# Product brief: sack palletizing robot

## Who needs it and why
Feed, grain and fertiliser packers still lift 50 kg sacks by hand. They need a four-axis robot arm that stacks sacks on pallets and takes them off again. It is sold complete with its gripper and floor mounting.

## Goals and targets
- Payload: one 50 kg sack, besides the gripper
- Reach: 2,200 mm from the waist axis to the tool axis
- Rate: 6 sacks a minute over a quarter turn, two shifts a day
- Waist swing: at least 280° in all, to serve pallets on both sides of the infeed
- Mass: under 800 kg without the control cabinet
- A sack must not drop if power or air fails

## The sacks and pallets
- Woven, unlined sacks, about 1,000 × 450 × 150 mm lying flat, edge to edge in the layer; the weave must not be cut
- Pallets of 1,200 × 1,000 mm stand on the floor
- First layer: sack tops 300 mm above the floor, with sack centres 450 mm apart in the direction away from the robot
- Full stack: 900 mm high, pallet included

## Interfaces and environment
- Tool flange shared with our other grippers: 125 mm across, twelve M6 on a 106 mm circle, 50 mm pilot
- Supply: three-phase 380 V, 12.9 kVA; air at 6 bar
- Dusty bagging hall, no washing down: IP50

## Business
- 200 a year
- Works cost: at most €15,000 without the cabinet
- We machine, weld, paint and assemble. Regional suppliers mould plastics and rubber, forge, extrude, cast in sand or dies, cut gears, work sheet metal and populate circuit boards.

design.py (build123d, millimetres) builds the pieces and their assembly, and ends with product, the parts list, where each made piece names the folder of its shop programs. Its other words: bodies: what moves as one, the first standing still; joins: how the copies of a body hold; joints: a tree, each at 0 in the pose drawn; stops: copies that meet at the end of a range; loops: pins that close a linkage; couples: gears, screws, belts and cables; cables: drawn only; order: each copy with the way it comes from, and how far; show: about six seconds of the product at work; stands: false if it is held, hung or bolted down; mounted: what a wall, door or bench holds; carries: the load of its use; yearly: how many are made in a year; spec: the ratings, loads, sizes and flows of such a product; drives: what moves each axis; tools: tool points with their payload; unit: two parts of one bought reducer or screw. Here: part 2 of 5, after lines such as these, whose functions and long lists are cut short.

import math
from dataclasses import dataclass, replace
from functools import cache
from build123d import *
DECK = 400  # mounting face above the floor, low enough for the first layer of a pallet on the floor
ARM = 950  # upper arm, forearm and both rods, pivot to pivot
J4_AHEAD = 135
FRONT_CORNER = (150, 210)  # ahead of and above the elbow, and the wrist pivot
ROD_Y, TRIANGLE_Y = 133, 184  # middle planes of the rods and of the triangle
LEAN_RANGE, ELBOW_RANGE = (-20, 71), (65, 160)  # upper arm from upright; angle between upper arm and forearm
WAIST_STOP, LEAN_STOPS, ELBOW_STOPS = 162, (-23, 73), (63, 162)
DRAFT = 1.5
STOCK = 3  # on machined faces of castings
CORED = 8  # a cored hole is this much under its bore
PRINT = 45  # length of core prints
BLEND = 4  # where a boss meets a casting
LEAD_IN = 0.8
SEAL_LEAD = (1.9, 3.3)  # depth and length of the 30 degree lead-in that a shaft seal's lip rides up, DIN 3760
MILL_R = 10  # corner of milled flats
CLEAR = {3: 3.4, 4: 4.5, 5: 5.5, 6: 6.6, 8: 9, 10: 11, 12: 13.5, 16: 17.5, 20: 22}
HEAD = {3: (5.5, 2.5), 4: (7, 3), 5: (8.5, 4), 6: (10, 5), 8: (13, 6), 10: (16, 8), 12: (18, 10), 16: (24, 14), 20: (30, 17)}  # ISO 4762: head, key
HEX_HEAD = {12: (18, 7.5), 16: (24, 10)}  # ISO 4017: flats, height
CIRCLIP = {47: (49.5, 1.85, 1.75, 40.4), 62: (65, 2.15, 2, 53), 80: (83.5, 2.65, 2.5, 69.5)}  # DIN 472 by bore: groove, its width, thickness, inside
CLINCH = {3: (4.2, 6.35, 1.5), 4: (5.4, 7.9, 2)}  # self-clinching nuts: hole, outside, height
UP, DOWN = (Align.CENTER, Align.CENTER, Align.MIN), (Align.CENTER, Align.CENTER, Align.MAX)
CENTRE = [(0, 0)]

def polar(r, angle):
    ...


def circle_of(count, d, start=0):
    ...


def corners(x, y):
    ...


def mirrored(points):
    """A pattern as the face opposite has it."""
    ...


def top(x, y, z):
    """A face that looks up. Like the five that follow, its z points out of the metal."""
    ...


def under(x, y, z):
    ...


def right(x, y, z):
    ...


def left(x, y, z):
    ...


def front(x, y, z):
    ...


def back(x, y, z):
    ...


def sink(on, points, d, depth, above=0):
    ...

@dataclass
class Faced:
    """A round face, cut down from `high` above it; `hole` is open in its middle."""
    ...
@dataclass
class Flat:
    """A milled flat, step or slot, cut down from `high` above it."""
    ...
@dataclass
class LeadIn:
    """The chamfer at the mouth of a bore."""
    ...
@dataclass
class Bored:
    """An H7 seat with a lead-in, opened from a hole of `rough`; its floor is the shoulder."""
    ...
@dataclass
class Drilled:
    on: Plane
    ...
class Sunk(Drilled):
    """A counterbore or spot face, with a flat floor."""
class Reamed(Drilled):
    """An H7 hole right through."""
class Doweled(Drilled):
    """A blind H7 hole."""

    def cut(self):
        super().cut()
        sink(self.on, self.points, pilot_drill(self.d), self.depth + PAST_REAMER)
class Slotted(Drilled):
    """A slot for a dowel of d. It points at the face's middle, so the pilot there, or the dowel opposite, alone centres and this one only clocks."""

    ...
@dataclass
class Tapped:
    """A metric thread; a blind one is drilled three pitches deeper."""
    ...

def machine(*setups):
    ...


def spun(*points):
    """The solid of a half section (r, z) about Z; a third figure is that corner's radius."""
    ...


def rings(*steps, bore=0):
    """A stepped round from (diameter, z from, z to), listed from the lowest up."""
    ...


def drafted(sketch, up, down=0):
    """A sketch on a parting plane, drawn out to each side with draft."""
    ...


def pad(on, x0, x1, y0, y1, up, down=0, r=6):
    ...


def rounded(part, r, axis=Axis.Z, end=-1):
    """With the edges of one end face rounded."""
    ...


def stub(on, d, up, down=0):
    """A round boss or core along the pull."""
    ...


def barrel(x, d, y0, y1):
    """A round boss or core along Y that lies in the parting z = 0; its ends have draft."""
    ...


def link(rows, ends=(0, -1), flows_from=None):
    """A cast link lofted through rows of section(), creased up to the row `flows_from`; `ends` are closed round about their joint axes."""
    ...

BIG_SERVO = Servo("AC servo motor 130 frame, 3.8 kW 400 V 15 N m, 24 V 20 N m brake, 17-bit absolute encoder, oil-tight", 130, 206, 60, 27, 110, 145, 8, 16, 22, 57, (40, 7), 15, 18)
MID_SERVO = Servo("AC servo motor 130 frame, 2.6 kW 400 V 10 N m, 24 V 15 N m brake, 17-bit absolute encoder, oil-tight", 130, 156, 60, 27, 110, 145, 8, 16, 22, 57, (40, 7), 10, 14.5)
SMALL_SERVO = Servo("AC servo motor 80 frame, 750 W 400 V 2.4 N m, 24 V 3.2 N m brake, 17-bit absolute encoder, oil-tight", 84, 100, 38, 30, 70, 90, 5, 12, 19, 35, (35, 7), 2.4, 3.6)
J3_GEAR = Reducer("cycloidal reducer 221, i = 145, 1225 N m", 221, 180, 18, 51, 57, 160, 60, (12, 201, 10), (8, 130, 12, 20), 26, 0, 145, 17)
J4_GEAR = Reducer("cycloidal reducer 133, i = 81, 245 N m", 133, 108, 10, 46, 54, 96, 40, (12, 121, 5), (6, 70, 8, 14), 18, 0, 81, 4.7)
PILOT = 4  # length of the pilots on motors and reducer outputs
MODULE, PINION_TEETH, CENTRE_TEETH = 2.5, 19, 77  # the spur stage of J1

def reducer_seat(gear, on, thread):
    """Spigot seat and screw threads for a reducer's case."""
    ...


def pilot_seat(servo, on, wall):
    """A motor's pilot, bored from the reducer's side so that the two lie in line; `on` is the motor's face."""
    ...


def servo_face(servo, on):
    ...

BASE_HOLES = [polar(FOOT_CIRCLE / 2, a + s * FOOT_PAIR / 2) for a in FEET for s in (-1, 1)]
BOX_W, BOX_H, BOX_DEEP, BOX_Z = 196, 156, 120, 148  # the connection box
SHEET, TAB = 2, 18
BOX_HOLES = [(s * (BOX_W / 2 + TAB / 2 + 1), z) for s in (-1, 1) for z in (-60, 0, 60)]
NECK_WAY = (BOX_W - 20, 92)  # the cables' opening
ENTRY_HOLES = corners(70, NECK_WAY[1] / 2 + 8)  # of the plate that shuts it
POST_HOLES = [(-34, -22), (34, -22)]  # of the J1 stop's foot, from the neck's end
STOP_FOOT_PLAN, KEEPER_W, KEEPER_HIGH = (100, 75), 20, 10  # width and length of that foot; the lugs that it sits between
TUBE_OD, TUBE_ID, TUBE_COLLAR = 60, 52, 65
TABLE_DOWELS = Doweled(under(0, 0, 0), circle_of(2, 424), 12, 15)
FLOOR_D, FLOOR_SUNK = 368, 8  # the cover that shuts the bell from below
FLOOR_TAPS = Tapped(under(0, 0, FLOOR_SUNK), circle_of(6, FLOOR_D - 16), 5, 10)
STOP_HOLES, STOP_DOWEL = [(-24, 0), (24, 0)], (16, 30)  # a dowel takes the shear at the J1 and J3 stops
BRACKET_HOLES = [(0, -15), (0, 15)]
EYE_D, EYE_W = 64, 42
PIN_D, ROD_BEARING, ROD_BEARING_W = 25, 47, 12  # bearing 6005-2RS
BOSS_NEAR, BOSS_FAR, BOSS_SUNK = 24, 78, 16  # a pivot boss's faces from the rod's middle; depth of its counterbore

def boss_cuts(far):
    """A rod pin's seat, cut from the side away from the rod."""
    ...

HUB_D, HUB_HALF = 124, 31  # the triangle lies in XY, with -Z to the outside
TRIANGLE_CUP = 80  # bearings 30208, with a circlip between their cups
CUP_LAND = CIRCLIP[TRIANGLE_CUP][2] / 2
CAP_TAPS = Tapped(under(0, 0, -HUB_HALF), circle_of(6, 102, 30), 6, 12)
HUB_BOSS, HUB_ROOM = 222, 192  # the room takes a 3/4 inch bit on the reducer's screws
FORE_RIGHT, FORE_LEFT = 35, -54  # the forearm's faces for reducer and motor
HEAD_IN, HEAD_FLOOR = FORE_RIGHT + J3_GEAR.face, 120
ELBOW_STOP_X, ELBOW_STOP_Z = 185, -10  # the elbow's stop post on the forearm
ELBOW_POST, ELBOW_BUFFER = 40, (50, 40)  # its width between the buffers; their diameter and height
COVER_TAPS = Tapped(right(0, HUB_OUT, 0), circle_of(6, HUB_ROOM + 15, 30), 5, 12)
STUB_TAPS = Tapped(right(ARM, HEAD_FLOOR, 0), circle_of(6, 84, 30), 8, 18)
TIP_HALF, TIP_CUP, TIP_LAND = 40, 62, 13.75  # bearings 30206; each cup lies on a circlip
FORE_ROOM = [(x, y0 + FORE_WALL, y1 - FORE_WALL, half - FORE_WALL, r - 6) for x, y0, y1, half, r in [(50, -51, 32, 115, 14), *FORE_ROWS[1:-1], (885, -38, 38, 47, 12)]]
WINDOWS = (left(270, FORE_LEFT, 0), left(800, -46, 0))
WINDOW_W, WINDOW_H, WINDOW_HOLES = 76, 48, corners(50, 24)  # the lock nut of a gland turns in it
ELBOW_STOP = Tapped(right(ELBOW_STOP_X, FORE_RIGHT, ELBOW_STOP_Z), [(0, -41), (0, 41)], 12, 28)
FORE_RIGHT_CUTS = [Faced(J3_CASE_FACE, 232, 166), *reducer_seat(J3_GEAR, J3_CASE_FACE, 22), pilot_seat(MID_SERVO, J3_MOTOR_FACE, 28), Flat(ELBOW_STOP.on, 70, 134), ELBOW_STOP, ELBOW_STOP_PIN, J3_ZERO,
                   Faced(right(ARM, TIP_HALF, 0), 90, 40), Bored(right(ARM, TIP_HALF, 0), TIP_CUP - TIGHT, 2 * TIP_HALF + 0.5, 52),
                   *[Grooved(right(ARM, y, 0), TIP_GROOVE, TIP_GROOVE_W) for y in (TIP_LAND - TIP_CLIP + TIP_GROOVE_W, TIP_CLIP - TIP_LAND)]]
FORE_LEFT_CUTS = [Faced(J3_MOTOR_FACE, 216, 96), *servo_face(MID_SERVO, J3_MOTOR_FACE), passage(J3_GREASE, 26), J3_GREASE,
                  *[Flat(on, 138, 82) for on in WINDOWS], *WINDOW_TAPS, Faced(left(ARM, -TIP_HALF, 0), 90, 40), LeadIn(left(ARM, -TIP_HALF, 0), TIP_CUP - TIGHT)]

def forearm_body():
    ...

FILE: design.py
@cache
def forearm_cores():
    with BuildPart() as beam:
        add(link(FORE_ROOM, ends=(), flows_from=0))
        add(barrel(0, 226, FORE_LEFT, FORE_RIGHT), mode=Mode.SUBTRACT)
        add(pad(Plane.XY, 90, ELBOW_STOP_X + 20, -3, FORE_RIGHT + 9, 55 + ELBOW_STOP_Z, 55 - ELBOW_STOP_Z), mode=Mode.SUBTRACT)
        for on in WINDOWS:
            add(pad(Plane.XY, on.origin.X - WINDOW_W / 2, on.origin.X + WINDOW_W / 2, on.origin.Y - PRINT, -10, WINDOW_H / 2, WINDOW_H / 2))
    with BuildPart() as drum:
        add(barrel(0, J3_GEAR.spigot - CORED, FORE_LEFT + 25, FORE_RIGHT + PRINT))
        add(barrel(0, MID_SERVO.pilot - CORED, FORE_LEFT - PRINT, 0))
    return beam.part, drum.part, barrel(ARM, 54, -TIP_HALF - 30, TIP_HALF + 30)


def make_forearm():
    with BuildPart() as arm:
        add(forearm_body())
        add(forearm_cores(), mode=Mode.SUBTRACT)
        machine(FORE_RIGHT_CUTS, FORE_LEFT_CUTS)
    return arm.part


# ---------------------------------------------------------------- wrist: the origin is its pivot
CUP_R, CUP_WALL, CUP_UNDER = 84, 12, -35
CUP_RIM, CUP_SLANT = 82, 24  # height of the rim over J4, and its slope up to the lug
RIM_BLEND, RIM_CREST = 34, 136  # radius and top of the rim's sweep into the lug
J4_MOTOR_FACE, J4_CASE_FACE = top(J4_AHEAD, 0, -12), under(J4_AHEAD, 0, -41)
FORK_IN, FORK_OUT, FORK_D = TIP_HALF + 2, 82, 84
LUG_IN, LUG_OUT = 62, 82
WRIST_PIN_D, FORK_RELIEF = 40, 20  # both cheeks are bored in one pass; the left one is relieved beyond the boring head's reach
CHEEK = FORK_OUT - FORK_IN + STOCK + 1
WRIST_PAD = left(105, -CUP_R - 2, 24)
WRIST_PAD_TAPS = Tapped(WRIST_PAD, [(y, x) for x, y in BRACKET_HOLES], 6, 10)
WRIST_PIN_TAPS = Tapped(right(0, FORK_OUT, 0), circle_of(4, 54, 45), 5, 12)
J4_GREASE = [Tapped(face(J4_AHEAD, s * (CUP_R - 2), -22), CENTRE, 10, 10, fine=1) for face, s in ((right, 1), (left, -1))]  # M10 x 1
J4_PORTS = [[Sunk(port.on, CENTRE, 16, 0, STOCK), Drilled(port.on, CENTRE, 6, CUP_R - SMALL_SERVO.pilot / 2 + 4), port] for port in J4_GREASE]
J4_ZERO_AT = [polar(80, 135)]
J4_ZERO = Doweled(under(J4_AHEAD, 0, CUP_UNDER + STOCK), mirrored(J4_ZERO_AT), 6, 10)
WRIST_UNDER = [Faced(J4_CASE_FACE, J4_GEAR.d + 12, 90), *reducer_seat(J4_GEAR, J4_CASE_FACE, 12), pilot_seat(SMALL_SERVO, J4_MOTOR_FACE, 18),
               Flat(under(-7, 0, FORK_D / 2 + 2), 122, 2 * FORK_IN, FORK_D + 4), Sunk(J4_ZERO.on, J4_ZERO.points, 12, 0, STOCK), J4_ZERO]
WRIST_TOP = [Flat(J4_MOTOR_FACE, SMALL_SERVO.side + 3, SMALL_SERVO.side + 3, r=8), *servo_face(SMALL_SERVO, J4_MOTOR_FACE)]
WRIST_RIGHT = [Faced(WRIST_PIN_TAPS.on, 78), Bored(WRIST_PIN_TAPS.on, WRIST_PIN_D, 2 * FORK_OUT - FORK_RELIEF + 1, 27, near=CHEEK), WRIST_PIN_TAPS,
               Faced(right(FRONT_CORNER[0], ROD_Y - BOSS_NEAR, FRONT_CORNER[1]), EYE_D + 10), *J4_PORTS[0]]
WRIST_LEFT = [Faced(left(0, -FORK_OUT, 0), 78), Faced(left(0, FORK_RELIEF - FORK_OUT, 0), WRIST_PIN_D + 2, 27, FORK_RELIEF),
              Faced(left(0, CHEEK - FORK_OUT, 0), WRIST_PIN_D - 0.5, 27, CHEEK - FORK_RELIEF), Flat(WRIST_PAD, 72, 68), WRIST_PAD_TAPS, *boss_cuts(left(FRONT_CORNER[0], ROD_Y - BOSS_FAR, FRONT_CORNER[1])),
              *J4_PORTS[1]]


def cup_plan(r, x0):
    """The wrist from above: round about J4, with straight cheeks back to x0."""
    with BuildSketch() as plan:
        with Locations((J4_AHEAD, 0)):
            Circle(r)
        with Locations(((J4_AHEAD + x0) / 2, 0)):
            Rectangle(J4_AHEAD - x0, 2 * r)
    return plan.sketch


@cache
def wrist_body():
    """The casting with its inside filled in."""
    parting = left(0, 0, 0)
    fx, fz = FRONT_CORNER
    with BuildPart() as body:
        extrude(Pos(0, 0, CUP_UNDER - 1) * cup_plan(CUP_R, -FORK_D), 190)
        fillet(body.edges().group_by(Axis.Z)[0].filter_by(lambda e: e.center().X > 0), 9)
        with BuildSketch(Plane.YZ) as rim:
            low, knee, high = [(y, CUP_RIM + y * math.tan(math.radians(CUP_SLANT))) for y in (-CUP_R - 1, LUG_IN + 1, CUP_R + 1)]
            Polygon(low, knee, (knee[0], RIM_CREST), (knee[0] + 8, RIM_CREST), high, (high[0], fz), (low[0], fz), align=None)
            fillet(rim.vertices().sort_by_distance((*knee, 0))[0], RIM_BLEND)
        extrude(amount=2 * J4_AHEAD, both=True, mode=Mode.SUBTRACT)
        with BuildSketch(parting) as side:
            Polygon((0, CUP_UNDER), (260, CUP_UNDER), (260, 160), (110, 160), (70, 62), (0, 30), align=None)
        add(drafted(side.sketch, 110, 110), mode=Mode.INTERSECT)
        add(stub(parting, FORK_D + 2, FORK_OUT + STOCK + 0.5, FORK_OUT + STOCK + 0.5))
        with BuildSketch(right(0, LUG_IN, 0)) as lug:  # y runs down here
            Polygon((-8, -20), (40, 10), (fx + 2, 10), (fx + 26, -90), (fx + 26, -fz), (fx - 20, -fz - 14), align=None)
        with BuildPart(mode=Mode.PRIVATE) as web:
            extrude(lug.sketch, LUG_OUT - LUG_IN, taper=DRAFT)
        add(rounded(web.part, 6, Axis.Y))
        add(stub(right(fx, ROD_Y - BOSS_FAR - STOCK, fz), EYE_D + 1, BOSS_FAR - BOSS_NEAR + 2 * STOCK))
        fillet(body.edges(Select.NEW), BLEND)
        add(pad(parting, WRIST_PAD.origin.X - 27, WRIST_PAD.origin.X + 27, 4, 42, CUP_R + 2 + STOCK))
        with BuildPart(mode=Mode.PRIVATE) as seat:
            with Locations(J4_CASE_FACE.offset(2 * STOCK)):
                Cylinder(J4_GEAR.d / 2 + 2, 20, align=DOWN)
            add(pad(parting, 0, 260, J4_CASE_FACE.origin.Z - STOCK - 1, 0, 100, 100), mode=Mode.INTERSECT)
        add(seat.part)
    return body.part


@cache
def wrist_core():
    """It keeps the cup, the fork and the reducer's seat free, and forms the lug's inner side."""
    parting, floor, seat = left(0, 0, 0), J4_MOTOR_FACE.origin.Z + STOCK, J4_CASE_FACE.origin.Z + J4_GEAR.sunk + 2
    with BuildPart() as core:
        extrude(Pos(0, 0, floor) * cup_plan(CUP_R - CUP_WALL, 50), 190)
        fillet(core.edges().group_by(Axis.Z)[0], 6)
        add(pad(parting, 56, 240, -20, 150, 100, LUG_IN), mode=Mode.INTERSECT)
        add(pad(parting, -20, 244, 16, FRONT_CORNER[1] + 56, 24, LUG_IN) + pad(parting, 70, 240, 98, FRONT_CORNER[1] + 52, 0, CUP_R + 12) - wrist_body())
        add(stub(parting, WRIST_PIN_D - CORED, FORK_OUT + 25, FORK_OUT + 25))
        add(pad(parting, -70, 64, -70, 100, FORK_IN - STOCK, FORK_IN - STOCK))
        with Locations((J4_AHEAD, 0, 0)):
            add(rings((J4_GEAR.spigot - CORED, -80, seat), (SMALL_SERVO.pilot - CORED, seat, 0)) & pad(parting, -90, 90, -70, 10, 60, 60))
    return core.part


def make_wrist():
    with BuildPart() as wrist:
        add(wrist_body())
        add(wrist_core(), mode=Mode.SUBTRACT)
        machine(WRIST_UNDER, WRIST_TOP, WRIST_RIGHT, WRIST_LEFT)
    return wrist.part

# ---------------------------------------------------------------- turned pieces of the joints
SLIP = 0.02  # comes off a shaft that slides into an H7 bore
KEY, KEY_SHAFT, KEY_HUB = 6, 3.5, 2.8  # DIN 6885: width, and depths in shaft and hub
SHAFT_STEP = 8  # the shoulder on a motor's shaft, from its flange
BACKLASH = 0.15


def ends_of(part):
    """The outer edges at both ends of a round piece."""
    circles = part.edges().filter_by(GeomType.CIRCLE).group_by(Axis.Z)
    return [circles[k].sort_by(SortBy.RADIUS)[-1] for k in (0, -1)]


def seal_lead(on, d):
    """The lead-in of a seal's land; `on` is the shoulder or end that the lip comes from."""
    deep, long = SEAL_LEAD
    with Locations(on):
        add(spun((d / 2 - deep, 0), (d / 2 + deep, -2 * long), (d / 2 + deep, 0)), mode=Mode.SUBTRACT)


def gear_outline(teeth):
    """Involute spur teeth, 20 degrees, with a tooth on +x."""
    pitch = MODULE * teeth / 2
    base, tip, root = pitch * math.cos(math.radians(20)), pitch + MODULE, pitch - 1.25 * MODULE
    involute = lambda r: math.degrees(math.tan(a := math.acos(min(base / r, 1))) - a)
    half = lambda r: math.degrees((math.pi * MODULE - BACKLASH) / 4 / pitch) + involute(pitch) - involute(r)
    start = max(base, root + 0.5)
    with BuildSketch() as outline:
        with BuildLine():
            for k in range(teeth):
                a, step = 360 * k / teeth, 360 / teeth
                for s in (-1, 1):
                    Line(polar(root, a + s * half(start)), polar(start, a + s * half(start)))
                    ThreePointArc(*[polar(r, a + s * half(r)) for r in (start, (start + tip) / 2, tip)])
                ThreePointArc(polar(tip, a - half(tip)), polar(tip, a), polar(tip, a + half(tip)))
                ThreePointArc(polar(root, a + half(start)), polar(root, a + step / 2), polar(root, a + step - half(start)))
        make_face()
    return outline.sketch


def keyway(d, z0, z1):
    with Locations((0, 0, z0)):
        Box(d / 2 + KEY_HUB, KEY, z1 - z0, align=(Align.MIN, Align.CENTER, Align.MIN), mode=Mode.SUBTRACT)


PINION_END, PINION_FACE, PINION_HUB = -72, 26, 38  # z as on the motor


def make_pinion():
    with BuildPart() as pinion:
        extrude(Pos(0, 0, PINION_END) * gear_outline(PINION_TEETH), PINION_FACE)
        add(rings((PINION_HUB, PINION_END + PINION_FACE, -SHAFT_STEP)))
        sink(top(0, 0, 0), CENTRE, BIG_SERVO.shaft, -PINION_END)
        keyway(BIG_SERVO.shaft, PINION_END, 0)
    return pinion.part


TUBE_SUNK, TUBE_PLAY = 6, 0.5  # its collar seats in the reducer's counterbore; the base keeps it there without bearing on it
TUBE_STEPS = [(TUBE_COLLAR - 0.5, TUBE_PLAY, TUBE_SUNK + 1), (TUBE_OD + 0.06, TUBE_SUNK + 1, 53), (TUBE_OD - 0.1, 53, 209)]  # collar, press seat, seal land
LINER_SEAT = Bored(top(0, 0, TUBE_STEPS[-1][2]), TUBE_ID + 1, 30)
LINER_BORE, LINER_MOUTHS = 46, (2, 10)  # radii at its lower and upper end
LINER_STEPS = [(TUBE_ID - 0.6, -240, 2 - LINER_SEAT.depth), (LINER_SEAT.d + 0.08, 2 - LINER_SEAT.depth, 0), (70, 0, 11)]  # sleeve, press seat, flange


def make_cable_tube():
    with BuildPart() as tube:
        add(rings(*TUBE_STEPS, bore=TUBE_ID))
        chamfer(ends_of(tube)[0], LEAD_IN)
        seal_lead(LINER_SEAT.on, TUBE_STEPS[-1][0])
        LINER_SEAT.cut()
    return tube.part


def make_tube_liner():
    """It keeps the harness off steel and iron, from under the base's deck to above the swivel."""
    with BuildPart() as liner:
        add(rings(*LINER_STEPS, bore=LINER_BORE))
        for end, r in zip((0, -1), LINER_MOUTHS):
            fillet(liner.edges().filter_by(GeomType.CIRCLE).group_by(Axis.Z)[end].sort_by(SortBy.RADIUS)[0], r)
    return liner.part


PIN_STEPS = [(56, -EYE_W / 2 - 5, -EYE_W / 2 - 1), (31, -EYE_W / 2 - 1, -ROD_BEARING_W), (PIN_D, -ROD_BEARING_W, ROD_BEARING_W), (PIN_D - SLIP, ROD_BEARING_W, BOSS_FAR - BOSS_SUNK - 1)]
PIN_TAP = Tapped(top(0, 0, PIN_STEPS[-1][2]), CENTRE, 12, 26)
SPACER_STEPS = [(31, ROD_BEARING_W, 14.5), (ROD_BEARING - 0.6, 14.5, BOSS_NEAR)]  # its collar centres it in the rod's eye until the pin is in
SPACER_BORE = PIN_D + 0.2


def make_rod_pin():
    """z = 0 is the rod's middle; the boss lies toward +z."""
    with BuildPart() as pin:
        add(rings(*PIN_STEPS))
        chamfer(ends_of(pin), LEAD_IN)
        PIN_TAP.cut()
    return pin.part


def make_pin_spacer():
    with BuildPart() as spacer:
        add(rings(*SPACER_STEPS, bore=SPACER_BORE))
        LeadIn(under(0, 0, ROD_BEARING_W), SPACER_BORE).cut()
    return spacer.part


ELBOW_TAPER, WRIST_TAPER = (40, TRIANGLE_CUP, 19.75, 18, 16), (30, TIP_CUP, 17.25, 16, 14)  # 30208, 30206: bore, outside, width in all, of the cone, of the cup
STUB_CONES = [TRIANGLE_Y - HEAD_FLOOR + s * (CUP_LAND + ELBOW_TAPER[2]) for s in (-1, 1)]
STUB_FLANGE, STUB_SEAL = 14, 55
ELBOW_NUT = (ELBOW_TAPER[0], 58, 20)  # thread, outside and width; it is locked from its face, and its slots stand clear of the hub
STUB_STEPS = [(J3_GEAR.pilot - SLIP, -8, 0), (104, 0, STUB_FLANGE), (STUB_SEAL, STUB_FLANGE, STUB_CONES[0]), (ELBOW_TAPER[0], STUB_CONES[0], STUB_CONES[1] + ELBOW_NUT[2] + 1)]
STUB_RELIEF = (STUB_CONES[1] - 4, 37.6)  # of the thread M40 x 1.5: z and diameter
RELIEF_W = 3  # width of a thread relief
STUB_HOLES = Drilled(top(0, 0, STUB_FLANGE), STUB_TAPS.points, CLEAR[8], STUB_FLANGE)


def relief(z, d):
    add(rings((d + 10, z, z + RELIEF_W), bore=d), mode=Mode.SUBTRACT)


def make_elbow_stub():
    with BuildPart() as stub_shaft:
        add(rings(*STUB_STEPS))
        chamfer(ends_of(stub_shaft), LEAD_IN)
        seal_lead(top(0, 0, STUB_CONES[0]), STUB_SEAL)
        relief(*STUB_RELIEF)
        STUB_HOLES.cut()
    return stub_shaft.part


CAP_THICK, CAP_ROOM = 28, (66, 13)
CAP_STEPS = [(TRIANGLE_CUP - 0.1, -4, 0), (HUB_D - 4, 0, CAP_THICK)]
CAP_FACE = top(0, 0, CAP_THICK)
GUIDE_LEAN = sum(LEAN_RANGE) / 2  # the conduit's guide leans as the upper arm does in the middle of its range
CAP_PAD = CAP_FACE.rotated((0, 0, GUIDE_LEAN))
CAP_CUTS = [Drilled(CAP_FACE, CAP_TAPS.points, CLEAR[6], CAP_THICK), Sunk(CAP_FACE, CAP_TAPS.points, 11, 8.5), Tapped(CAP_PAD, [(y, x) for x, y in BRACKET_HOLES], 6, 10)]


def make_hub_cap():
    with BuildPart() as cap:
        add(rings(*CAP_STEPS))
        chamfer(ends_of(cap), LEAD_IN)
        sink(under(0, 0, -4), CENTRE, CAP_ROOM[0], CAP_ROOM[1] + 4)
        machine(CAP_CUTS)
    return cap.part


WRIST_CONE = TIP_LAND + WRIST_TAPER[2]
WRIST_NUT = FORK_OUT + 3
WRIST_PIN_STEPS = [(WRIST_TAPER[0], -WRIST_NUT - 10, WRIST_CONE), (WRIST_PIN_D - SLIP, WRIST_CONE, FORK_OUT), (68, FORK_OUT, FORK_OUT + 8)]
WRIST_PIN_RELIEF = (2 - WRIST_NUT, 27.6)  # M30 x 1.5
WRIST_PIN_HOLES = Drilled(top(0, 0, FORK_OUT + 8), WRIST_PIN_TAPS.points, CLEAR[5], 8)
SLEEVE_STEPS, SLEEVE_BORE = [(WRIST_PIN_D - SLIP, -WRIST_NUT, -WRIST_CONE)], WRIST_TAPER[0] + 0.04


def make_wrist_pin():
    with BuildPart() as pin:
        add(rings(*WRIST_PIN_STEPS))
        chamfer(ends_of(pin), LEAD_IN)
        seal_lead(under(0, 0, WRIST_CONE), WRIST_PIN_D - SLIP)
        relief(*WRIST_PIN_RELIEF)
        WRIST_PIN_HOLES.cut()
    return pin.part


def make_wrist_sleeve():
    with BuildPart() as sleeve:
        add(rings(*SLEEVE_STEPS, bore=SLEEVE_BORE))
        chamfer(ends_of(sleeve)[0], LEAD_IN)
        seal_lead(top(0, 0, -WRIST_CONE), WRIST_PIN_D - SLIP)
    return sleeve.part


FLANGE_D, FLANGE_THICK, FLANGE_PILOT = 125, 19, 50
FLANGE_STEPS = [(FLANGE_D, 0, FLANGE_THICK), (FLANGE_PILOT - SLIP, FLANGE_THICK, FLANGE_THICK + PILOT)]
FLANGE_FACE = top(0, 0, FLANGE_THICK)
FLANGE_TAPS = Tapped(FLANGE_FACE, circle_of(12, 106), 6, 12)
FLANGE_DOWEL = Reamed(FLANGE_FACE, [polar(53, 15)], 6, FLANGE_THICK)
FLANGE_SUNK = Sunk(FLANGE_FACE, J4_GEAR.output_holes, 14, 9)
FLANGE_CUTS = [Drilled(FLANGE_FACE, J4_GEAR.output_holes, CLEAR[8], FLANGE_THICK), FLANGE_SUNK, FLANGE_TAPS, FLANGE_DOWEL,
               Slotted(FLANGE_FACE, J4_GEAR.dowel[2], J4_GEAR.dowel[0], FLANGE_THICK + 1)]


def make_tool_flange():
    """z = 0 lies on the reducer; the tool is toward +z."""
    with BuildPart() as flange:
        add(rings(*FLANGE_STEPS))
        chamfer(ends_of(flange), LEAD_IN)
        sink(under(0, 0, 0), CENTRE, J4_GEAR.pilot, PILOT + 1)
        machine(FLANGE_CUTS)
    return flange.part


# ---------------------------------------------------------------- stops, covers, brackets and boxes
BLOCK_W, BLOCK_H, BLOCK_T, BLOCK_BEVEL = 104, 50, 30, 180 - WAIST_STOP  # its ends meet the buffers square on
BLOCK_SUNK = Sunk(top(0, 0, BLOCK_T), STOP_HOLES, 20, 13)
BLOCK_CUTS = [Drilled(BLOCK_SUNK.on, STOP_HOLES, CLEAR[12], BLOCK_T), BLOCK_SUNK]
BLOCK_PIN = Doweled(under(0, 0, 0), CENTRE, STOP_DOWEL[0], STOP_DOWEL[1] / 2 + 1)


def stop_block_blank():
    root = BLOCK_W / 2 - BLOCK_T * math.tan(math.radians(BLOCK_BEVEL))
    with BuildPart() as blank:
        with BuildSketch(Plane.XZ):
            Polygon((-root, 0), (root, 0), (BLOCK_W / 2, BLOCK_T), (-BLOCK_W / 2, BLOCK_T), align=None)
        extrude(amount=BLOCK_H / 2, both=True)
    return blank.part


def make_stop_block():
    with BuildPart() as block:
        add(stop_block_blank())
        machine(BLOCK_CUTS, [BLOCK_PIN])
    return block.part


# The J1 post bears the drive's peak (20 kN) without set. Hit at full speed and reach (700 J) it bends some 19 mm at 37 kN,
# which spares its screws, the castings and the reducer, and is then renewed. Post and foot are one piece, so that no weld lies where it bends.
STOP_T, STOP_W, STOP_HIGH, STOP_ROOT = 25, 28, 94, 14  # the post's thickness, width and top, and the radius at its root
STOP_FOOT, STOP_POST_OUT = 20, 33  # the height of both stops' feet; the post's outer face from the neck's end
STOP_BUFFER = (25, 17)
STOP_BACK, STOP_FOOT_END = STOP_POST_OUT - STOP_T, STOP_POST_OUT - STOP_FOOT_PLAN[1]
STOP_POST_STEP = Flat(left(0, STOP_BACK, STOP_FOOT + 50), STOP_FOOT_PLAN[0] + 52, 100, STOP_BACK - STOP_FOOT_END, r=25)
STOP_POST_SIDES = [Flat(right(s * (STOP_W / 2 + 27), STOP_BACK - 1, STOP_FOOT + 46), 54, 92, STOP_T + 1, STOP_ROOT) for s in (-1, 1)]
STOP_POST_TAP = Tapped(front(STOP_W / 2, STOP_BACK + STOP_T / 2, STOP_HIGH - 13), CENTRE, 6, STOP_W, through=True)  # for a buffer on each side
STOP_FOOT_HOLES = Drilled(under(0, 0, 0), mirrored(POST_HOLES), CLEAR[16], STOP_FOOT)


def stop_post_blank():
    return Solid.make_box(*STOP_FOOT_PLAN, STOP_HIGH, top(-STOP_FOOT_PLAN[0] / 2, STOP_FOOT_END, 0))


def make_stop_post():
    with BuildPart() as post:
        add(stop_post_blank())
        fillet(post.edges().filter_by(Axis.Z).group_by(Axis.Y)[0], MILL_R)
        machine([STOP_FOOT_HOLES, STOP_POST_STEP], STOP_POST_SIDES, [STOP_POST_TAP])
    return post.part


# At full speed the loaded forearm brings 235 J to a buffer: 24 kN at half squeeze, or 35 kN in folding, where the load's weight adds. The J3 post yields at 70 kN.
# The upper arm's lugs then see 80 MPa at most, half of what A356-T6 yields at.
ELBOW_STOP_W, ELBOW_STOP_H, ELBOW_STOP_T, ELBOW_STOP_ROOT = 110, 112, ELBOW_BUFFER[0], 8
ELBOW_STOP_SIDES = [[Flat(face(s * (ELBOW_POST / 2 + 28), STOP_FOOT + 60, ELBOW_STOP_T / 2), 56, 120, ELBOW_STOP_T / 2, ELBOW_STOP_ROOT) for s in (-1, 1)] for face in (top, under)]
ELBOW_BUFFER_TAPS = [Tapped(face(s * ELBOW_POST / 2, high, ELBOW_STOP_T / 2), CENTRE, 10, 16) for face, s, high in ((front, 1, 87), (back, -1, 54))]  # for folding and unfolding
ELBOW_STOP_UNDER = left(0, 0, ELBOW_STOP_T / 2)
ELBOW_STOP_HOLES = [Drilled(ELBOW_STOP_UNDER, [(y, x) for x, y in ELBOW_STOP.points], CLEAR[12], STOP_FOOT), replace(BLOCK_PIN, on=ELBOW_STOP_UNDER)]


def elbow_stop_blank():
    return Solid.make_box(ELBOW_STOP_W, ELBOW_STOP_H, ELBOW_STOP_T, top(-ELBOW_STOP_W / 2, 0, 0))


def make_elbow_stop():
    with BuildPart() as stop:
        add(elbow_stop_blank())
        machine(ELBOW_STOP_HOLES, *ELBOW_STOP_SIDES, ELBOW_BUFFER_TAPS)
    return stop.part


COVER_D, COVER_T = HUB_BOSS - 2, 4


def round_cover_outline(d, taps):
    with BuildSketch() as outline:
        Circle(d / 2)
        with Locations(*taps.points):
            Circle(CLEAR[taps.m] / 2, mode=Mode.SUBTRACT)
    return outline.sketch


def make_base_cover():
    with BuildPart() as cover:
        extrude(round_cover_outline(FLOOR_D, FLOOR_TAPS), SHEET)
    return cover.part


def make_hub_cover():
    with BuildPart() as cover:
        extrude(round_cover_outline(COVER_D, COVER_TAPS), COVER_T)
    return cover.part


SMALL_GLAND, WRIST_GLAND, BIG_GLAND, GLAND_PLAY = 16, 32, 40, 0.5  # M16, M32 and M40 x 1.5, each in a plain hole with a lock nut


def window_cover_outline():
    with BuildSketch() as outline:
        RectangleRounded(120, 64, 8)
        Circle((WRIST_GLAND + GLAND_PLAY) / 2, mode=Mode.SUBTRACT)
        with Locations(*WINDOW_HOLES):
            Circle(CLEAR[5] / 2, mode=Mode.SUBTRACT)
    return outline.sketch


def make_window_cover():
    with BuildPart() as cover:
        extrude(window_cover_outline(), COVER_T)
    return cover.part


BRACKET_T, BRACKET_W, BRACKET_R, BRACKET_FOOT, BRACKET_ARM = 4, 56, 12, 16, 24  # the foot runs from -FOOT to the arm's outside at +ARM
BRACKET_GLAND, ELBOW_GROMMET = (36, WRIST_GLAND + GLAND_PLAY), (127, 40)  # place on the arm, and hole
WAIST_GLANDS = (85, 155)  # places on the arm: the conduit's, and that of J1's and J2's cables
SHORT_BRACKET, LONG_BRACKET = (BRACKET_W, 96, [BRACKET_GLAND]), (BRACKET_W, 156, [ELBOW_GROMMET])  # width, length of the arm, holes
WAIST_BRACKET = (70, 190, [(z, BIG_GLAND + GLAND_PLAY) for z in WAIST_GLANDS])
BRACKET_CLIP = Drilled(left(0, BRACKET_ARM - BRACKET_T, 80), CENTRE, CLEAR[6], BRACKET_T)
BRACKET_FITTINGS = Drilled(BRACKET_CLIP.on, [(-15, 0), (15, 0)], 16, BRACKET_T)  # on the wrist, the gripper's socket and its air


def bent_corner(t):
    """The quarter ring of a bend with an inside radius of t, about the origin, in the quadrant (+x, -y)."""
    with BuildSketch() as corner:
        Circle(2 * t)
        Circle(t, mode=Mode.SUBTRACT)
        Rectangle(2 * t, 2 * t, align=(Align.MIN, Align.MAX), mode=Mode.INTERSECT)
    return corner.sketch

def bracket(width, length, holes):
    t = BRACKET_T
    with BuildPart() as angle:
        with BuildSketch(Plane.YZ):
            with Locations((BRACKET_ARM - 2 * t, 2 * t)):
                add(bent_corner(t))
            with Locations((-BRACKET_FOOT, 0)):
                Rectangle(BRACKET_FOOT + BRACKET_ARM - 2 * t, t, align=Align.MIN)
            with Locations((BRACKET_ARM - t, 2 * t)):
                Rectangle(t, length - 2 * t, align=Align.MIN)
        extrude(amount=width / 2, both=True)
        fillet(angle.edges().filter_by(Axis.Y).group_by(Axis.Z)[-1], BRACKET_R)
        sink(top(0, 0, t), [(y, x) for x, y in BRACKET_HOLES], CLEAR[6], t)
        for z, d in holes:
            sink(right(0, BRACKET_ARM, z), CENTRE, d, t)
    return angle.part


def make_short_bracket():
    with BuildPart() as short:
        add(bracket(*SHORT_BRACKET))
        machine([BRACKET_CLIP, BRACKET_FITTINGS])
    return short.part


def make_long_bracket():
    return bracket(*LONG_BRACKET)


def make_waist_bracket():
    return bracket(*WAIST_BRACKET)


ENTRY_W, ENTRY_H, ENTRY_GLANDS = NECK_WAY[0] + 12, NECK_WAY[1] + 30, [(-46, 0), (14, 0)]  # it shuts the neck and clamps the harness


def entry_plate_outline():
    with BuildSketch() as outline:
        RectangleRounded(ENTRY_W, ENTRY_H, 6)
        with Locations(*ENTRY_HOLES):
            Circle(CLEAR[5] / 2, mode=Mode.SUBTRACT)
        with Locations(*ENTRY_GLANDS):
            Circle((BIG_GLAND + GLAND_PLAY) / 2, mode=Mode.SUBTRACT)
    return outline.sketch


def make_entry_plate():
    with BuildPart() as plate:
        extrude(entry_plate_outline(), SHEET)
    return plate.part


RELIEF, SEAM = 1.5, 0.4  # at the corners of folded boxes; the seam sealer that fills them is not drawn
GASKET_T, GASKET_GAP = 3, 1.8  # the foam under each box, free and squeezed


def hood_sides(w, h):
    """Each wall's way, the box's sizes across and along it, its width, and whether it has a tab."""
    return [(turn, w, h, h, True) for turn in (0, 180)] + [(turn, h, w, w - 2 * SHEET - 2 * SEAM, False) for turn in (90, 270)]


def hood(w, h, deep):
    """A folded box that is open toward +z, with a tab turned outward on each x side."""
    t = SHEET
    with BuildPart() as box:
        Box(w - 4 * t, h - 4 * t, t, align=UP)
        for turn, across, along, width, tabbed in hood_sides(w, h):
            side = Plane.XZ.rotated((0, 0, turn))
            with BuildSketch(side) as root:
                with Locations((across / 2 - 2 * t, 2 * t)):
                    add(bent_corner(t))
                with Locations((across / 2 - t, 2 * t)):
                    Rectangle(t, RELIEF, align=Align.MIN)
            extrude(root.sketch, along / 2 - 2 * t, both=True)
            with BuildSketch(side) as wall:
                with Locations((across / 2 - t, 2 * t + RELIEF)):
                    Rectangle(t, deep - 2 * t - RELIEF - (2 * t if tabbed else SEAM), align=Align.MIN)
                if tabbed:
                    with Locations(Pos(across / 2 + t, deep - 2 * t) * Rot(0, 0, 180)):
                        add(bent_corner(t))
                    with Locations((across / 2 + t, deep - t)):
                        Rectangle(TAB - t, t, align=Align.MIN)
            extrude(wall.sketch, width / 2, both=True)
    return box.part


SOCKETS = [(-52, 0), (14, 0)]  # heavy-duty connectors, size 10B
SOCKET_CUT, SOCKET_HOLES = (35, 72), corners(16, 41.5)
AIR_INLET, AIR_INLET_D = (68, 20), 16
EARTH_AT = (68, -24)
BRAKE_W, BRAKE_H, BRAKE_DEEP = 156, 64, 50
BRAKE_SEAT = right(0, BOX_H / 2, 52)  # where the brake box stands on the connection box
BRAKE_HOLES = corners(BRAKE_W / 2 + TAB / 2 + 1, 14)
BRAKE_BOARD, BRAKE_BOARD_X = (92, 54), -26
BRAKE_BOARD_HOLES = corners(41.5, 16.5)
BRAKE_PITCH = 5.08
BRAKE_PLUGS = [(-12, -5), (-12 - BRAKE_PITCH / 2, 13.5), (33, -7)]  # harness, buttons and key switch, battery
BATTERY_X, BATTERY_Y, BATTERY_HOLES = 48, -8, [(-21, 0), (21, 0)]
BOX_GROMMET = Drilled(BRAKE_SEAT, [(36, 15)], 16, SHEET)
BUTTON_HOLES = Drilled(under(0, 0, 0), [(26 * (k - 2), -17) for k in range(5)], 16, SHEET)  # a button for each brake, and the key switch that arms them
BOX_SOCKET_NUTS = Drilled(under(0, 0, 0), [(x + u, y + v) for x, y in SOCKETS for u, v in SOCKET_HOLES], CLINCH[4][0], SHEET)
BOX_EARTH_HOLE = Drilled(under(0, 0, 0), [EARTH_AT], CLEAR[5], SHEET)
BOX_LID_NUTS = Drilled(BRAKE_SEAT, BRAKE_HOLES, CLINCH[4][0], SHEET)
BOX_BOARD_NUTS = Drilled(BRAKE_SEAT, [(BRAKE_BOARD_X + x, y) for x, y in BRAKE_BOARD_HOLES], CLINCH[3][0], SHEET)
BOX_BATTERY_NUTS = Drilled(BRAKE_SEAT, [(BATTERY_X + x, BATTERY_Y + y) for x, y in BATTERY_HOLES], CLINCH[3][0], SHEET)
BOX_CUTS = [Drilled(under(0, 0, BOX_DEEP - SHEET), BOX_HOLES, CLEAR[5], SHEET), BOX_GROMMET, BOX_SOCKET_NUTS, BOX_EARTH_HOLE, BOX_LID_NUTS, BOX_BOARD_NUTS, BOX_BATTERY_NUTS]
BRAKE_CUTS = [Drilled(under(0, 0, BRAKE_DEEP - SHEET), BRAKE_HOLES, CLEAR[4], SHEET), BUTTON_HOLES]


def box_openings():
    with BuildSketch() as openings:
        with Locations(*SOCKETS):
            RectangleRounded(*SOCKET_CUT, 3)
        with Locations((AIR_INLET[0], -AIR_INLET[1])):
            Circle(AIR_INLET_D / 2 + 0.1)
    return openings.sketch


def make_connection_box():
    with BuildPart() as box:
        add(hood(BOX_W, BOX_H, BOX_DEEP))
        extrude(box_openings(), SHEET, mode=Mode.SUBTRACT)
        machine(BOX_CUTS)
    return box.part


def make_brake_box():
    with BuildPart() as box:
        add(hood(BRAKE_W, BRAKE_H, BRAKE_DEEP))
        machine(BRAKE_CUTS)
    return box.part


def gasket_outline(w, h, holes, m):
    """A frame under the walls and tabs of a box."""
    with BuildSketch() as outline:
        RectangleRounded(w + 2 * TAB, h + 2 * SHEET, 2)
        RectangleRounded(w - 3 * SHEET, h - 4 * SHEET, 2, mode=Mode.SUBTRACT)
        with Locations(*holes):
            Circle(CLEAR[m] / 2, mode=Mode.SUBTRACT)
    return outline.sketch


BOX_GASKET, BRAKE_GASKET = (BOX_W, BOX_H, BOX_HOLES, 5), (BRAKE_W, BRAKE_H, BRAKE_HOLES, 4)


def make_box_gasket():
    with BuildPart() as gasket:
        extrude(gasket_outline(*BOX_GASKET), GASKET_T)
    return gasket.part


def make_brake_gasket():
    with BuildPart() as gasket:
        extrude(gasket_outline(*BRAKE_GASKET), GASKET_T)
    return gasket.part


BOARD_T, BOARD_HOLE = 1.6, 3.2
IO_BOARD, IO_BOARD_HOLES = (104, 62), corners(47, 26)
IO_PLUG, IO_ROW, IO_TERMINALS = (2, 18), -14, [*[10 * k - 24 for k in range(6)], 41]  # arm cable; six sensors and the valve


def board(size, holes):
    with BuildPart() as bare:
        Box(*size, BOARD_T, align=UP)
        sink(top(0, 0, BOARD_T), holes, BOARD_HOLE, BOARD_T)
    return bare.part


def make_brake_board():
    return board(BRAKE_BOARD, BRAKE_BOARD_HOLES)


def make_gripper_board():
    return board(IO_BOARD, IO_BOARD_HOLES)


# ---------------------------------------------------------------- pedestal
TABLE_W, TABLE_T, TABLE_PLATE, TABLE_HOLE = 640, 23, 25, 380  # its top is faced after welding
LEG, LEG_AT, SOLE_W, SOLE_T = (100, 6, 10), 262, 190, 15  # tube: across, wall, corner; the legs and their welds stand clear of the threads
RAIL, RAIL_Z = (70, 4, 7), (110, DECK - 110)
LEG_LONG, RAIL_LONG = DECK - TABLE_T - SOLE_T, 2 * LEG_AT - LEG[0]
TABLE_TAPS = Tapped(top(0, 0, TABLE_T), BASE_HOLES, 20, TABLE_T, through=True)
TABLE_FIXING = Drilled(top(0, 0, TABLE_PLATE), corners(150, 308), CLEAR[6], TABLE_PLATE)  # for the fixture, in the two raw strips beside the mounting face
TABLE_FACE = Flat(TABLE_TAPS.on, TABLE_W + 54, 590, TABLE_PLATE - TABLE_T, r=25)
TABLE_HOLES = [TABLE_TAPS, Reamed(TABLE_TAPS.on, TABLE_DOWELS.points, TABLE_DOWELS.d, TABLE_T)]
LEG_VENT, RAIL_VENT = [Drilled(left(0, -size[0] / 2, 40), CENTRE, 5, size[1]) for size in (LEG, RAIL)]


def table_outline():
    with BuildSketch() as outline:
        RectangleRounded(TABLE_W, TABLE_W, 20)
        Circle(TABLE_HOLE / 2, mode=Mode.SUBTRACT)
    return outline.sketch


def make_table():
    with BuildPart() as table:
        extrude(table_outline(), TABLE_PLATE)
        machine([TABLE_FIXING, TABLE_FACE], TABLE_HOLES)
    return table.part


def sole_outline():
    with BuildSketch() as outline:
        RectangleRounded(SOLE_W, SOLE_W, 10)
        with Locations(*corners(SOLE_W / 2 - 24, SOLE_W / 2 - 24)):
            Circle(9, mode=Mode.SUBTRACT)  # M16 floor anchors
    return outline.sketch


def make_sole():
    with BuildPart() as sole:
        extrude(sole_outline(), SOLE_T)
    return sole.part


def square_tube(size, length, vent):
    across, wall, r = size
    with BuildPart() as tube:
        with BuildSketch():
            RectangleRounded(across, across, r)
            RectangleRounded(across - 2 * wall, across - 2 * wall, r - wall, mode=Mode.SUBTRACT)
        extrude(amount=length)
        vent.cut()
    return tube.part


def make_leg():
    return square_tube(LEG, LEG_LONG, LEG_VENT)


def make_rail():
    return square_tube(RAIL, RAIL_LONG, RAIL_VENT)


# ---------------------------------------------------------------- gripper frame
BEAM_W, BEAM_H, SLOT_AT = 30, 60, 15
SLOT, SLOT_LIP, SLOT_ROOM, SLOT_DEEP, BEAM_CORE = 8.2, 2.2, 16.5, 9, 6.8
FRAME_LONG, CARRIER_LONG, BEAM_Y = 680, 450, 140
CROSS_LONG = 2 * BEAM_Y - BEAM_W
PLATE_W, PLATE_H, PLATE_T, PLATE_X, PLATE_WINDOW = 160, 250, 5, 260, (72, 130, 12)
MODULE_X, SHAFT_X = 244, 112  # each claw pair's middle, and its shafts from there
CROSS_X = [PLATE_X + s * (PLATE_W - BEAM_W) / 2 for s in (-1, 1)]
CARRIER_Z = BEAM_H / 2 - PLATE_H
PLATE_HOLES = [(x - PLATE_X, s * (PLATE_H - BEAM_H) / 2 + k * SLOT_AT) for x in CROSS_X for s in (-1, 1) for k in (-1, 1)]
FRAME_HOLES = Drilled(left(0, -BEAM_W / 2, 0), [(s * x, k * SLOT_AT) for s in (-1, 1) for x in CROSS_X for k in (-1, 1)], CLEAR[8], BEAM_W)
CARRIER_HOLES = Drilled(FRAME_HOLES.on, [(x - MODULE_X, k * SLOT_AT) for x in CROSS_X for k in (-1, 1)], CLEAR[8], BEAM_W)
CROSS_TAPS = [Tapped(face(s * CROSS_LONG / 2, 0, 0), [(0, -SLOT_AT), (0, SLOT_AT)], 8, 24) for face, s in ((front, 1), (back, -1))]
BEAM_VOID = [(s * y, s * z) for s in (1, -1) for y, z in ((4.6, -9), (9, -4.7), (12.8, -4.7), (12.8, 4.7), (9, 4.7), (4.6, 9))]
BEAM_CORES = [(0, -SLOT_AT, BEAM_CORE), (0, SLOT_AT, BEAM_CORE), *[(y, z, 3.6) for y, z in corners(11.7, 26.7)]]


def beam_outline():
    """The 30 x 60 profile with six slots of 8, as (y, z) corners."""
    half = [(SLOT / 2, 0), (SLOT / 2, SLOT_LIP), (SLOT_ROOM / 2, SLOT_LIP), (SLOT_ROOM / 2, 5), (4.3, SLOT_DEEP)]
    groove = [(-u, v) for u, v in half] + half[::-1]
    w, h = BEAM_W / 2, BEAM_H / 2
    side = [(1.5 - w, -h), *[(u, v - h) for u, v in groove], (w - 1.5, -h), (w, 1.5 - h), *[(w - v, z + u) for z in (-SLOT_AT, SLOT_AT) for u, v in groove], (w, h - 1.5)]
    return side + [(-y, -z) for y, z in side]


def beam(length, *cuts):
    with BuildPart() as profile:
        with BuildSketch(Plane.YZ):
            Polygon(*beam_outline(), align=None)
            Polygon(*BEAM_VOID, align=None, mode=Mode.SUBTRACT)
            for y, z, d in BEAM_CORES:
                with Locations((y, z)):
                    Circle(d / 2, mode=Mode.SUBTRACT)
        extrude(amount=length / 2, both=True)
        machine(cuts)
    return profile.part


def make_frame_beam():
    return beam(FRAME_LONG, FRAME_HOLES)


def make_carrier_beam():
    return beam(CARRIER_LONG, CARRIER_HOLES)


def make_cross_beam():
    return beam(CROSS_LONG, *CROSS_TAPS)


def side_plate_outline():
    with BuildSketch() as outline:
        RectangleRounded(PLATE_W, PLATE_H, 2)
        RectangleRounded(*PLATE_WINDOW, mode=Mode.SUBTRACT)
        with Locations(*PLATE_HOLES):
            Circle(CLEAR[8] / 2, mode=Mode.SUBTRACT)
    return outline.sketch


def make_side_plate():
    with BuildPart() as plate:
        extrude(side_plate_outline(), PLATE_T)
    return plate.part


ADAPTER_W, ADAPTER_T = 170, 15
ADAPTER_FACE = top(0, 0, ADAPTER_T)
ADAPTER_HOLES = Drilled(ADAPTER_FACE, corners(66, BEAM_Y), CLEAR[8], ADAPTER_T)
ADAPTER_CUTS = [Bored(ADAPTER_FACE, FLANGE_PILOT, ADAPTER_T, FLANGE_PILOT - 6), Drilled(ADAPTER_FACE, FLANGE_TAPS.points, CLEAR[6], ADAPTER_T),
                Reamed(ADAPTER_FACE, J4_ZERO_AT, J4_ZERO.d, ADAPTER_T), ADAPTER_HOLES,
                Slotted(ADAPTER_FACE, mirrored(FLANGE_DOWEL.points), FLANGE_DOWEL.d, ADAPTER_T + 1)]  # the flange's pilot centres the gripper, and its dowel only clocks it


def adapter_outline():
    with BuildSketch() as outline:
        RectangleRounded(ADAPTER_W, 2 * BEAM_Y + BEAM_W, 10)
        Circle(FLANGE_PILOT / 2 - 3, mode=Mode.SUBTRACT)
        with Locations((0, -96), (0, 96)):
            RectangleRounded(120, 46, 16, mode=Mode.SUBTRACT)
    return outline.sketch


def make_adapter():
    with BuildPart() as adapter:
        extrude(adapter_outline(), ADAPTER_T)
        machine(ADAPTER_CUTS)
    return adapter.part


BLOCK_HIGH, BLOCK_LONG, BLOCK_BOLTS, BLOCK_FOOT = 33.3, 127, 95, 14  # pillow block UCP204
PACKER_L, PACKER_T = 130, 20
PACKER_HOLES = Drilled(top(0, 0, PACKER_T), [(-BLOCK_BOLTS / 2, 0), (BLOCK_BOLTS / 2, 0)], CLEAR[8], PACKER_T)
SHAFT_Z = -PLATE_H - PACKER_T - BLOCK_HIGH


def make_packer():
    with BuildPart() as packer:
        Box(PACKER_L, BEAM_W, PACKER_T, align=UP)
        PACKER_HOLES.cut()
    return packer.part


BRIDGE_W, BRIDGE_T, FORK_GAP = 59, 20, 40.4  # lies on the lower cross beams; x = 0 is the middle of a claw pair
RAM_X = 180  # the cylinders' pivots
BRIDGE_L = 2 * RAM_X + 24
BRIDGE_FACE = top(0, 0, BRIDGE_T)
BRIDGE_HOLES = Drilled(BRIDGE_FACE, [(x - MODULE_X, y) for x in CROSS_X for y in (-16, 16)], CLEAR[8], BRIDGE_T)
PROBE_TAP = Tapped(BRIDGE_FACE, [(0, 0)], 12, BRIDGE_T, through=True)
BRIDGE_TOP = [*[Flat(top(s * (RAM_X + 2), 0, 0), 64, FORK_GAP, BRIDGE_T) for s in (-1, 1)], BRIDGE_HOLES, PROBE_TAP]
BRIDGE_SIDE = [Reamed(right(0, BRIDGE_W / 2, BRIDGE_T / 2), [(-RAM_X, 0), (RAM_X, 0)], 8, BRIDGE_W)]


def make_bridge():
    with BuildPart() as bridge:
        Box(BRIDGE_L, BRIDGE_W, BRIDGE_T, align=UP)
        machine(BRIDGE_TOP, BRIDGE_SIDE)
    return bridge.part


# ---------------------------------------------------------------- claws: drawn in XY about their shaft, x outward and y up
CLAW_SHAFT_D, CLAW_SHAFT_L, CLAW_KEY_L = 20, 318, 226
CLAW_Y = (-105, -35, 35, 105)
CLAW_T, LEVER_T, CLAW_HUB = 8, 10, 21
HOOK_D, HOOK_R, HOOK_X, HOOK_BEND, HOOK_SHANK, HOOK_TIP, HOOK_POINT = 10, 100, 11, 104, 16, 32, 10  # the last is the half angle of the point
LEVER_R, LEVER_SWING, CLEVIS_D = 78, 80, 10
LEVER_EYE = polar(LEVER_R, -LEVER_SWING / 2)
CLAW_KEYWAY = Flat(right(0, CLAW_SHAFT_D / 2 - KEY_SHAFT, 0).rotated((0, 90, 0)), CLAW_KEY_L, KEY, KEY_SHAFT, KEY / 2 - 0.01)
CLAW_SET = Tapped(right(0, CLAW_HUB, 0), CENTRE, 4, CLAW_HUB - CLAW_SHAFT_D / 2, through=True)
CLAW_SHAFT_STEPS = [(CLAW_SHAFT_D - SLIP, -CLAW_SHAFT_L / 2, CLAW_SHAFT_L / 2)]


def make_claw_shaft():
    with BuildPart() as shaft:
        add(rings(*CLAW_SHAFT_STEPS))
        chamfer(ends_of(shaft), LEAD_IN)
        CLAW_KEYWAY.cut()
    return shaft.part


def keyed_bore(d):
    with BuildSketch() as bore:
        Circle(d / 2)
        Rectangle(KEY + 0.1, CLAW_SHAFT_D / 2 + KEY_HUB, align=(Align.CENTER, Align.MIN))
    return bore.sketch


def claw_arm_outline(bore=CLAW_SHAFT_D):
    seat = HOOK_R - HOOK_D / 2  # the hook lies against this edge
    on_seat = lambda a: (HOOK_X + polar(seat, a)[0], polar(seat, a)[1])
    with BuildSketch() as outline:
        with BuildLine():
            Polyline(on_seat(-44), (78, -34), (42, -34), (40, -24), (30, -24), (28, -34), (8, -34), (0, 0), (0, HOOK_SHANK - 2), (HOOK_X + seat, HOOK_SHANK - 2), on_seat(0))
            ThreePointArc(on_seat(0), on_seat(-22), on_seat(-44))
        make_face()
        Circle(CLAW_HUB)
        add(keyed_bore(bore), mode=Mode.SUBTRACT)
    return outline.sketch


def make_claw_arm():
    with BuildPart() as arm:
        extrude(claw_arm_outline(), CLAW_T / 2, both=True)
        CLAW_SET.cut()
    return arm.part


HOOK_HEEL = Vector(HOOK_X, 0) + Vector(polar(HOOK_R, -HOOK_BEND))
HOOK_WAY = Vector(polar(1, -HOOK_BEND - 90))
HOOK_END = HOOK_HEEL + HOOK_WAY * HOOK_TIP
HOOK_NOSE = 0.5  # radius of the needle point, which parts the weave and doesn't cut it
HOOK_CONE = (HOOK_D / 2 - HOOK_NOSE) / math.tan(math.radians(HOOK_POINT))


def make_hook():
    with BuildPart() as hook:
        with BuildLine() as path:
            Line((HOOK_X + HOOK_R, HOOK_SHANK), (HOOK_X + HOOK_R, 0))
            CenterArc((HOOK_X, 0), HOOK_R, 0, -HOOK_BEND)
            Line(HOOK_HEEL, HOOK_END)
        with BuildSketch(right(HOOK_X + HOOK_R, HOOK_SHANK, 0)):
            Circle(HOOK_D / 2)
        sweep(path=path.line)
        with Locations(Plane(HOOK_END, z_dir=HOOK_WAY)):
            add(spun((HOOK_NOSE, 0), (HOOK_D / 2, -HOOK_CONE), (HOOK_D, -HOOK_CONE), (HOOK_D, 0)), mode=Mode.SUBTRACT)
    return hook.part


def lever_outline(bore=CLAW_SHAFT_D, eye=CLEVIS_D):
    with BuildSketch() as outline:
        Circle(CLAW_HUB)
        with Locations(Rot(0, 0, -LEVER_SWING / 2)):
            Polygon((0, -17), (LEVER_R, -12), (LEVER_R, 12), (0, 17), align=None)
        with Locations(LEVER_EYE):
            Circle(13)
            Circle(eye / 2, mode=Mode.SUBTRACT)
        add(keyed_bore(bore), mode=Mode.SUBTRACT)
    return outline.sketch


def make_lever():
    with BuildPart() as lever:
        extrude(lever_outline(), LEVER_T / 2, both=True)
        CLAW_SET.cut()
    return lever.part


# ---------------------------------------------------------------- standard parts
CLINCH_SHANK = 1.4


def hexagon(flats, z0, z1, mode=Mode.ADD):
    with BuildSketch(Plane.XY.offset(z0)) as outline:
        RegularPolygon(flats / 2, 6, major_radius=False)
    extrude(outline.sketch, z1 - z0, mode=mode)


@cache
def screw(m, length):
    """ISO 4762."""
    head, key = HEAD[m]
    tip = min(0.12 * m, 0.6)
    with BuildPart() as part:
        add(spun((0, -length), (m / 2 - tip, -length), (m / 2, tip - length), (m / 2, 0), (head / 2, 0), (head / 2, 0.9 * m), (head / 2 - 0.09 * m, m), (0, m)))
        hexagon(key, 0.45 * m, m, Mode.SUBTRACT)
    return part.part


@cache
def hex_screw(m, length):
    """ISO 4017."""
    flats, high = HEX_HEAD[m]
    with BuildPart() as part:
        add(spun((0, -length), (m / 2 - 0.6, -length), (m / 2, 0.6 - length), (m / 2, 0), (0, 0)))
        hexagon(flats, 0, high)
    return part.part


@cache
def clinch_nut(m):
    """It stands on the sheet at z = 0, with its knurled shank in the hole."""
    hole, outside, high = CLINCH[m]
    return rings((hole + 0.04, -CLINCH_SHANK, 0), (outside, 0, high), bore=m)


def nylon_nut():
    """ISO 7040, M6."""
    with BuildPart() as part:
        add([hex_nut(6, 10, 5.2), rings((9.4, 5.2, 7), bore=6)])
    return part.part


@cache
def button_screw(length):
    """ISO 7380, M8."""
    with BuildPart() as part:
        add(spun((0, -length), (3.4, -length), (4, 0.6 - length), (4, 0), (7, 0), (7, 0.66), (6.35, 1.76), (4.9, 3.3), (2.9, 4.4), (0, 4.4)))
        hexagon(5, 1.8, 4.4, Mode.SUBTRACT)
    return part.part


@cache
def set_screw(m, length):
    with BuildPart() as part:
        add(spun((0, -length), (m / 2 - 0.6, -length), (m / 2, 0.6 - length), (m / 2, 0), (0, 0)))
        hexagon(m / 2, -m / 2, 0, Mode.SUBTRACT)
    return part.part


@cache
def ring(bore, outside, width):
    return rings((outside, 0, width), bore=bore)


@cache
def pin(d, length):
    with BuildPart() as part:
        Cylinder(d / 2, length, align=UP)
        chamfer(part.edges().filter_by(GeomType.CIRCLE), d / 10)
    return part.part


@cache
def hex_nut(d, flats, high):
    with BuildPart() as part:
        hexagon(flats, 0, high)
        sink(top(0, 0, high), CENTRE, d, high)
    return part.part


@cache
def lock_nut(d, outside, width, from_face=False):
    """A slotted bearing nut. Its own grub screws lock it on the thread: three in its face, or one in its rim."""
    with BuildPart() as part:
        add(ring(d, outside, width))
        with PolarLocations(outside / 2, 4):
            Box(4, 5, 2 * width, mode=Mode.SUBTRACT)
        grubs = [top(*at, width) for at in circle_of(3, (d + outside) / 2, 45)] if from_face else [Plane((*polar(outside / 2, 45), width / 2), (0, 0, 1), (1, 1, 0))]
        for grub in grubs:
            sink(grub, CENTRE, 6, 1)
            with BuildSketch(grub):
                RegularPolygon(1.5, 6, major_radius=False)
            extrude(amount=-4, mode=Mode.SUBTRACT)
    return part.part


@cache
def key(length):
    """DIN 6885 A, 6 x 6, along x on z = 0."""
    with BuildPart() as part:
        with BuildSketch():
            SlotOverall(length, KEY)
        extrude(amount=KEY)
    return part.part


@cache
def o_ring(bore, cord):
    with BuildPart() as part:
        Torus((bore + cord) / 2, cord / 2)
    return part.part


@cache
def lip_seal(d, outside, width):
    """The air side lies on z = 0."""
    r, R = d / 2, outside / 2
    return spun((r + 1.5, 0), (R, 0), (R, width), (R - 2, width), (R - 2, 2), (r + 3, 2), (r + 3, width - 1), (r + 1, width - 1), (r, width - 2.5))


@cache
def taper_cup(bore, outside, width, cone, cup):
    """Its back lies on z = 0."""
    race = bore / 2 + 0.66 * (outside - bore) / 2
    return spun((race, 0), (outside / 2, 0), (outside / 2, cup), (race + cup / 4, cup))


@cache
def taper_cone(bore, outside, width, cone, cup):
    """With its rollers and cage as one body."""
    race, low = bore / 2 + 0.66 * (outside - bore) / 2 - 0.05, width - cone
    return spun((bore / 2, low), (race + low / 4, low), (race + cup / 4, cup), (race - 3, cup + 1), (race - 4, width), (bore / 2, width))


@cache
def circlip(bore):
    groove, _, thick, inside = CIRCLIP[bore]
    with BuildPart() as part:
        add(ring(inside, groove, thick))
        with Locations((groove / 2, 0, 0)):
            Box(0.3 * bore, 0.3 * bore, 3 * thick, mode=Mode.SUBTRACT)
    return part.part


CONDUIT_D, WRIST_CONDUIT_D, CLIP_OFFSET, CLIP_HIGH = 34, 25, 30, 19  # NW29 and NW20: bores 29 and 20
SENSOR_WAYS = tuple((*at, 4) for at in circle_of(3, 5.2, 90))  # x, y and diameter of each line in a gland's insert
MOTOR_WAYS = ((7.5, -4, 11), (-7.5, -4, 11), (4.5, 7, 8), (-4.5, 7, 8))  # power and encoder of J1 and J2
ARM_WAYS = tuple((*at, d) for at, d in zip(circle_of(6, 18), (10, 6, 8, 6, 6, 7)))  # J3 power, J3 encoder, air, J4 encoder, gripper, J4 power
ELBOW_WAYS = tuple((x, -y, d) for x, y, d in ARM_WAYS[:2])  # J3's two, which cross the forearm's box straight
WRIST_WAYS = ((5.5, 0, 8), (-0.8, -6.8, 6), (-0.8, 6.8, 6), (-5.8, 0, 7))  # the other four
GLAND_NUTS = {SMALL_GLAND: (19, 4), WRIST_GLAND: (36, 6), BIG_GLAND: (46, 6)}  # flats, height


def gland_thread(d):
    return 8 if d == SMALL_GLAND else 12


def gland_nut(at, d, wall):
    """The lock nut of the gland at that place, behind its wall."""
    flats, high = GLAND_NUTS[d]
    return at * Pos(0, 0, -wall - high) * hex_nut(d, flats, high)


@cache
def gland(d, ways=(), single=0):
    """A cable or conduit gland, drawn tight; its thread points to -z. It grips a single line, several, or a conduit and the lines in it."""
    high, low = 16 + d / 2, gland_thread(d)
    with BuildPart() as part:
        add(rings((d, -low, 0), (d + 1, 0, 8), (d + 5, 8, high - 4), (d, high - 4, high)))
        hexagon(d + 4, 0, 4)
        if single:
            sink(top(0, 0, high), CENTRE, single + 0.2, high if ways else high + low)
        for x, y, line in ways:
            sink(top(x, y, high), CENTRE, line + 0.2, high + low)
    return part.part


@cache
def grommet(hole, way, sheet):
    """It grips the sheet between z = 0 and -sheet."""
    return rings((hole + 6, -sheet - 3, -sheet), (hole, -sheet, 0), (hole + 6, 0, 3), bore=way)


@cache
def conduit_clip():
    """A P-clip: its screw is at the origin, and the conduit runs along x."""
    with BuildPart() as part:
        with Locations((0, -CLIP_OFFSET / 2 + 5, 0)):
            Box(20, CLIP_OFFSET + 10, 2, align=UP)
        with Locations(front(0, -CLIP_OFFSET, CLIP_HIGH)):
            Cylinder(CLIP_HIGH - 0.1, 20)
            Cylinder(CONDUIT_D / 2 + 0.2, 20, mode=Mode.SUBTRACT)
        sink(top(0, 0, 2), CENTRE, CLEAR[6], 2)
    return part.part
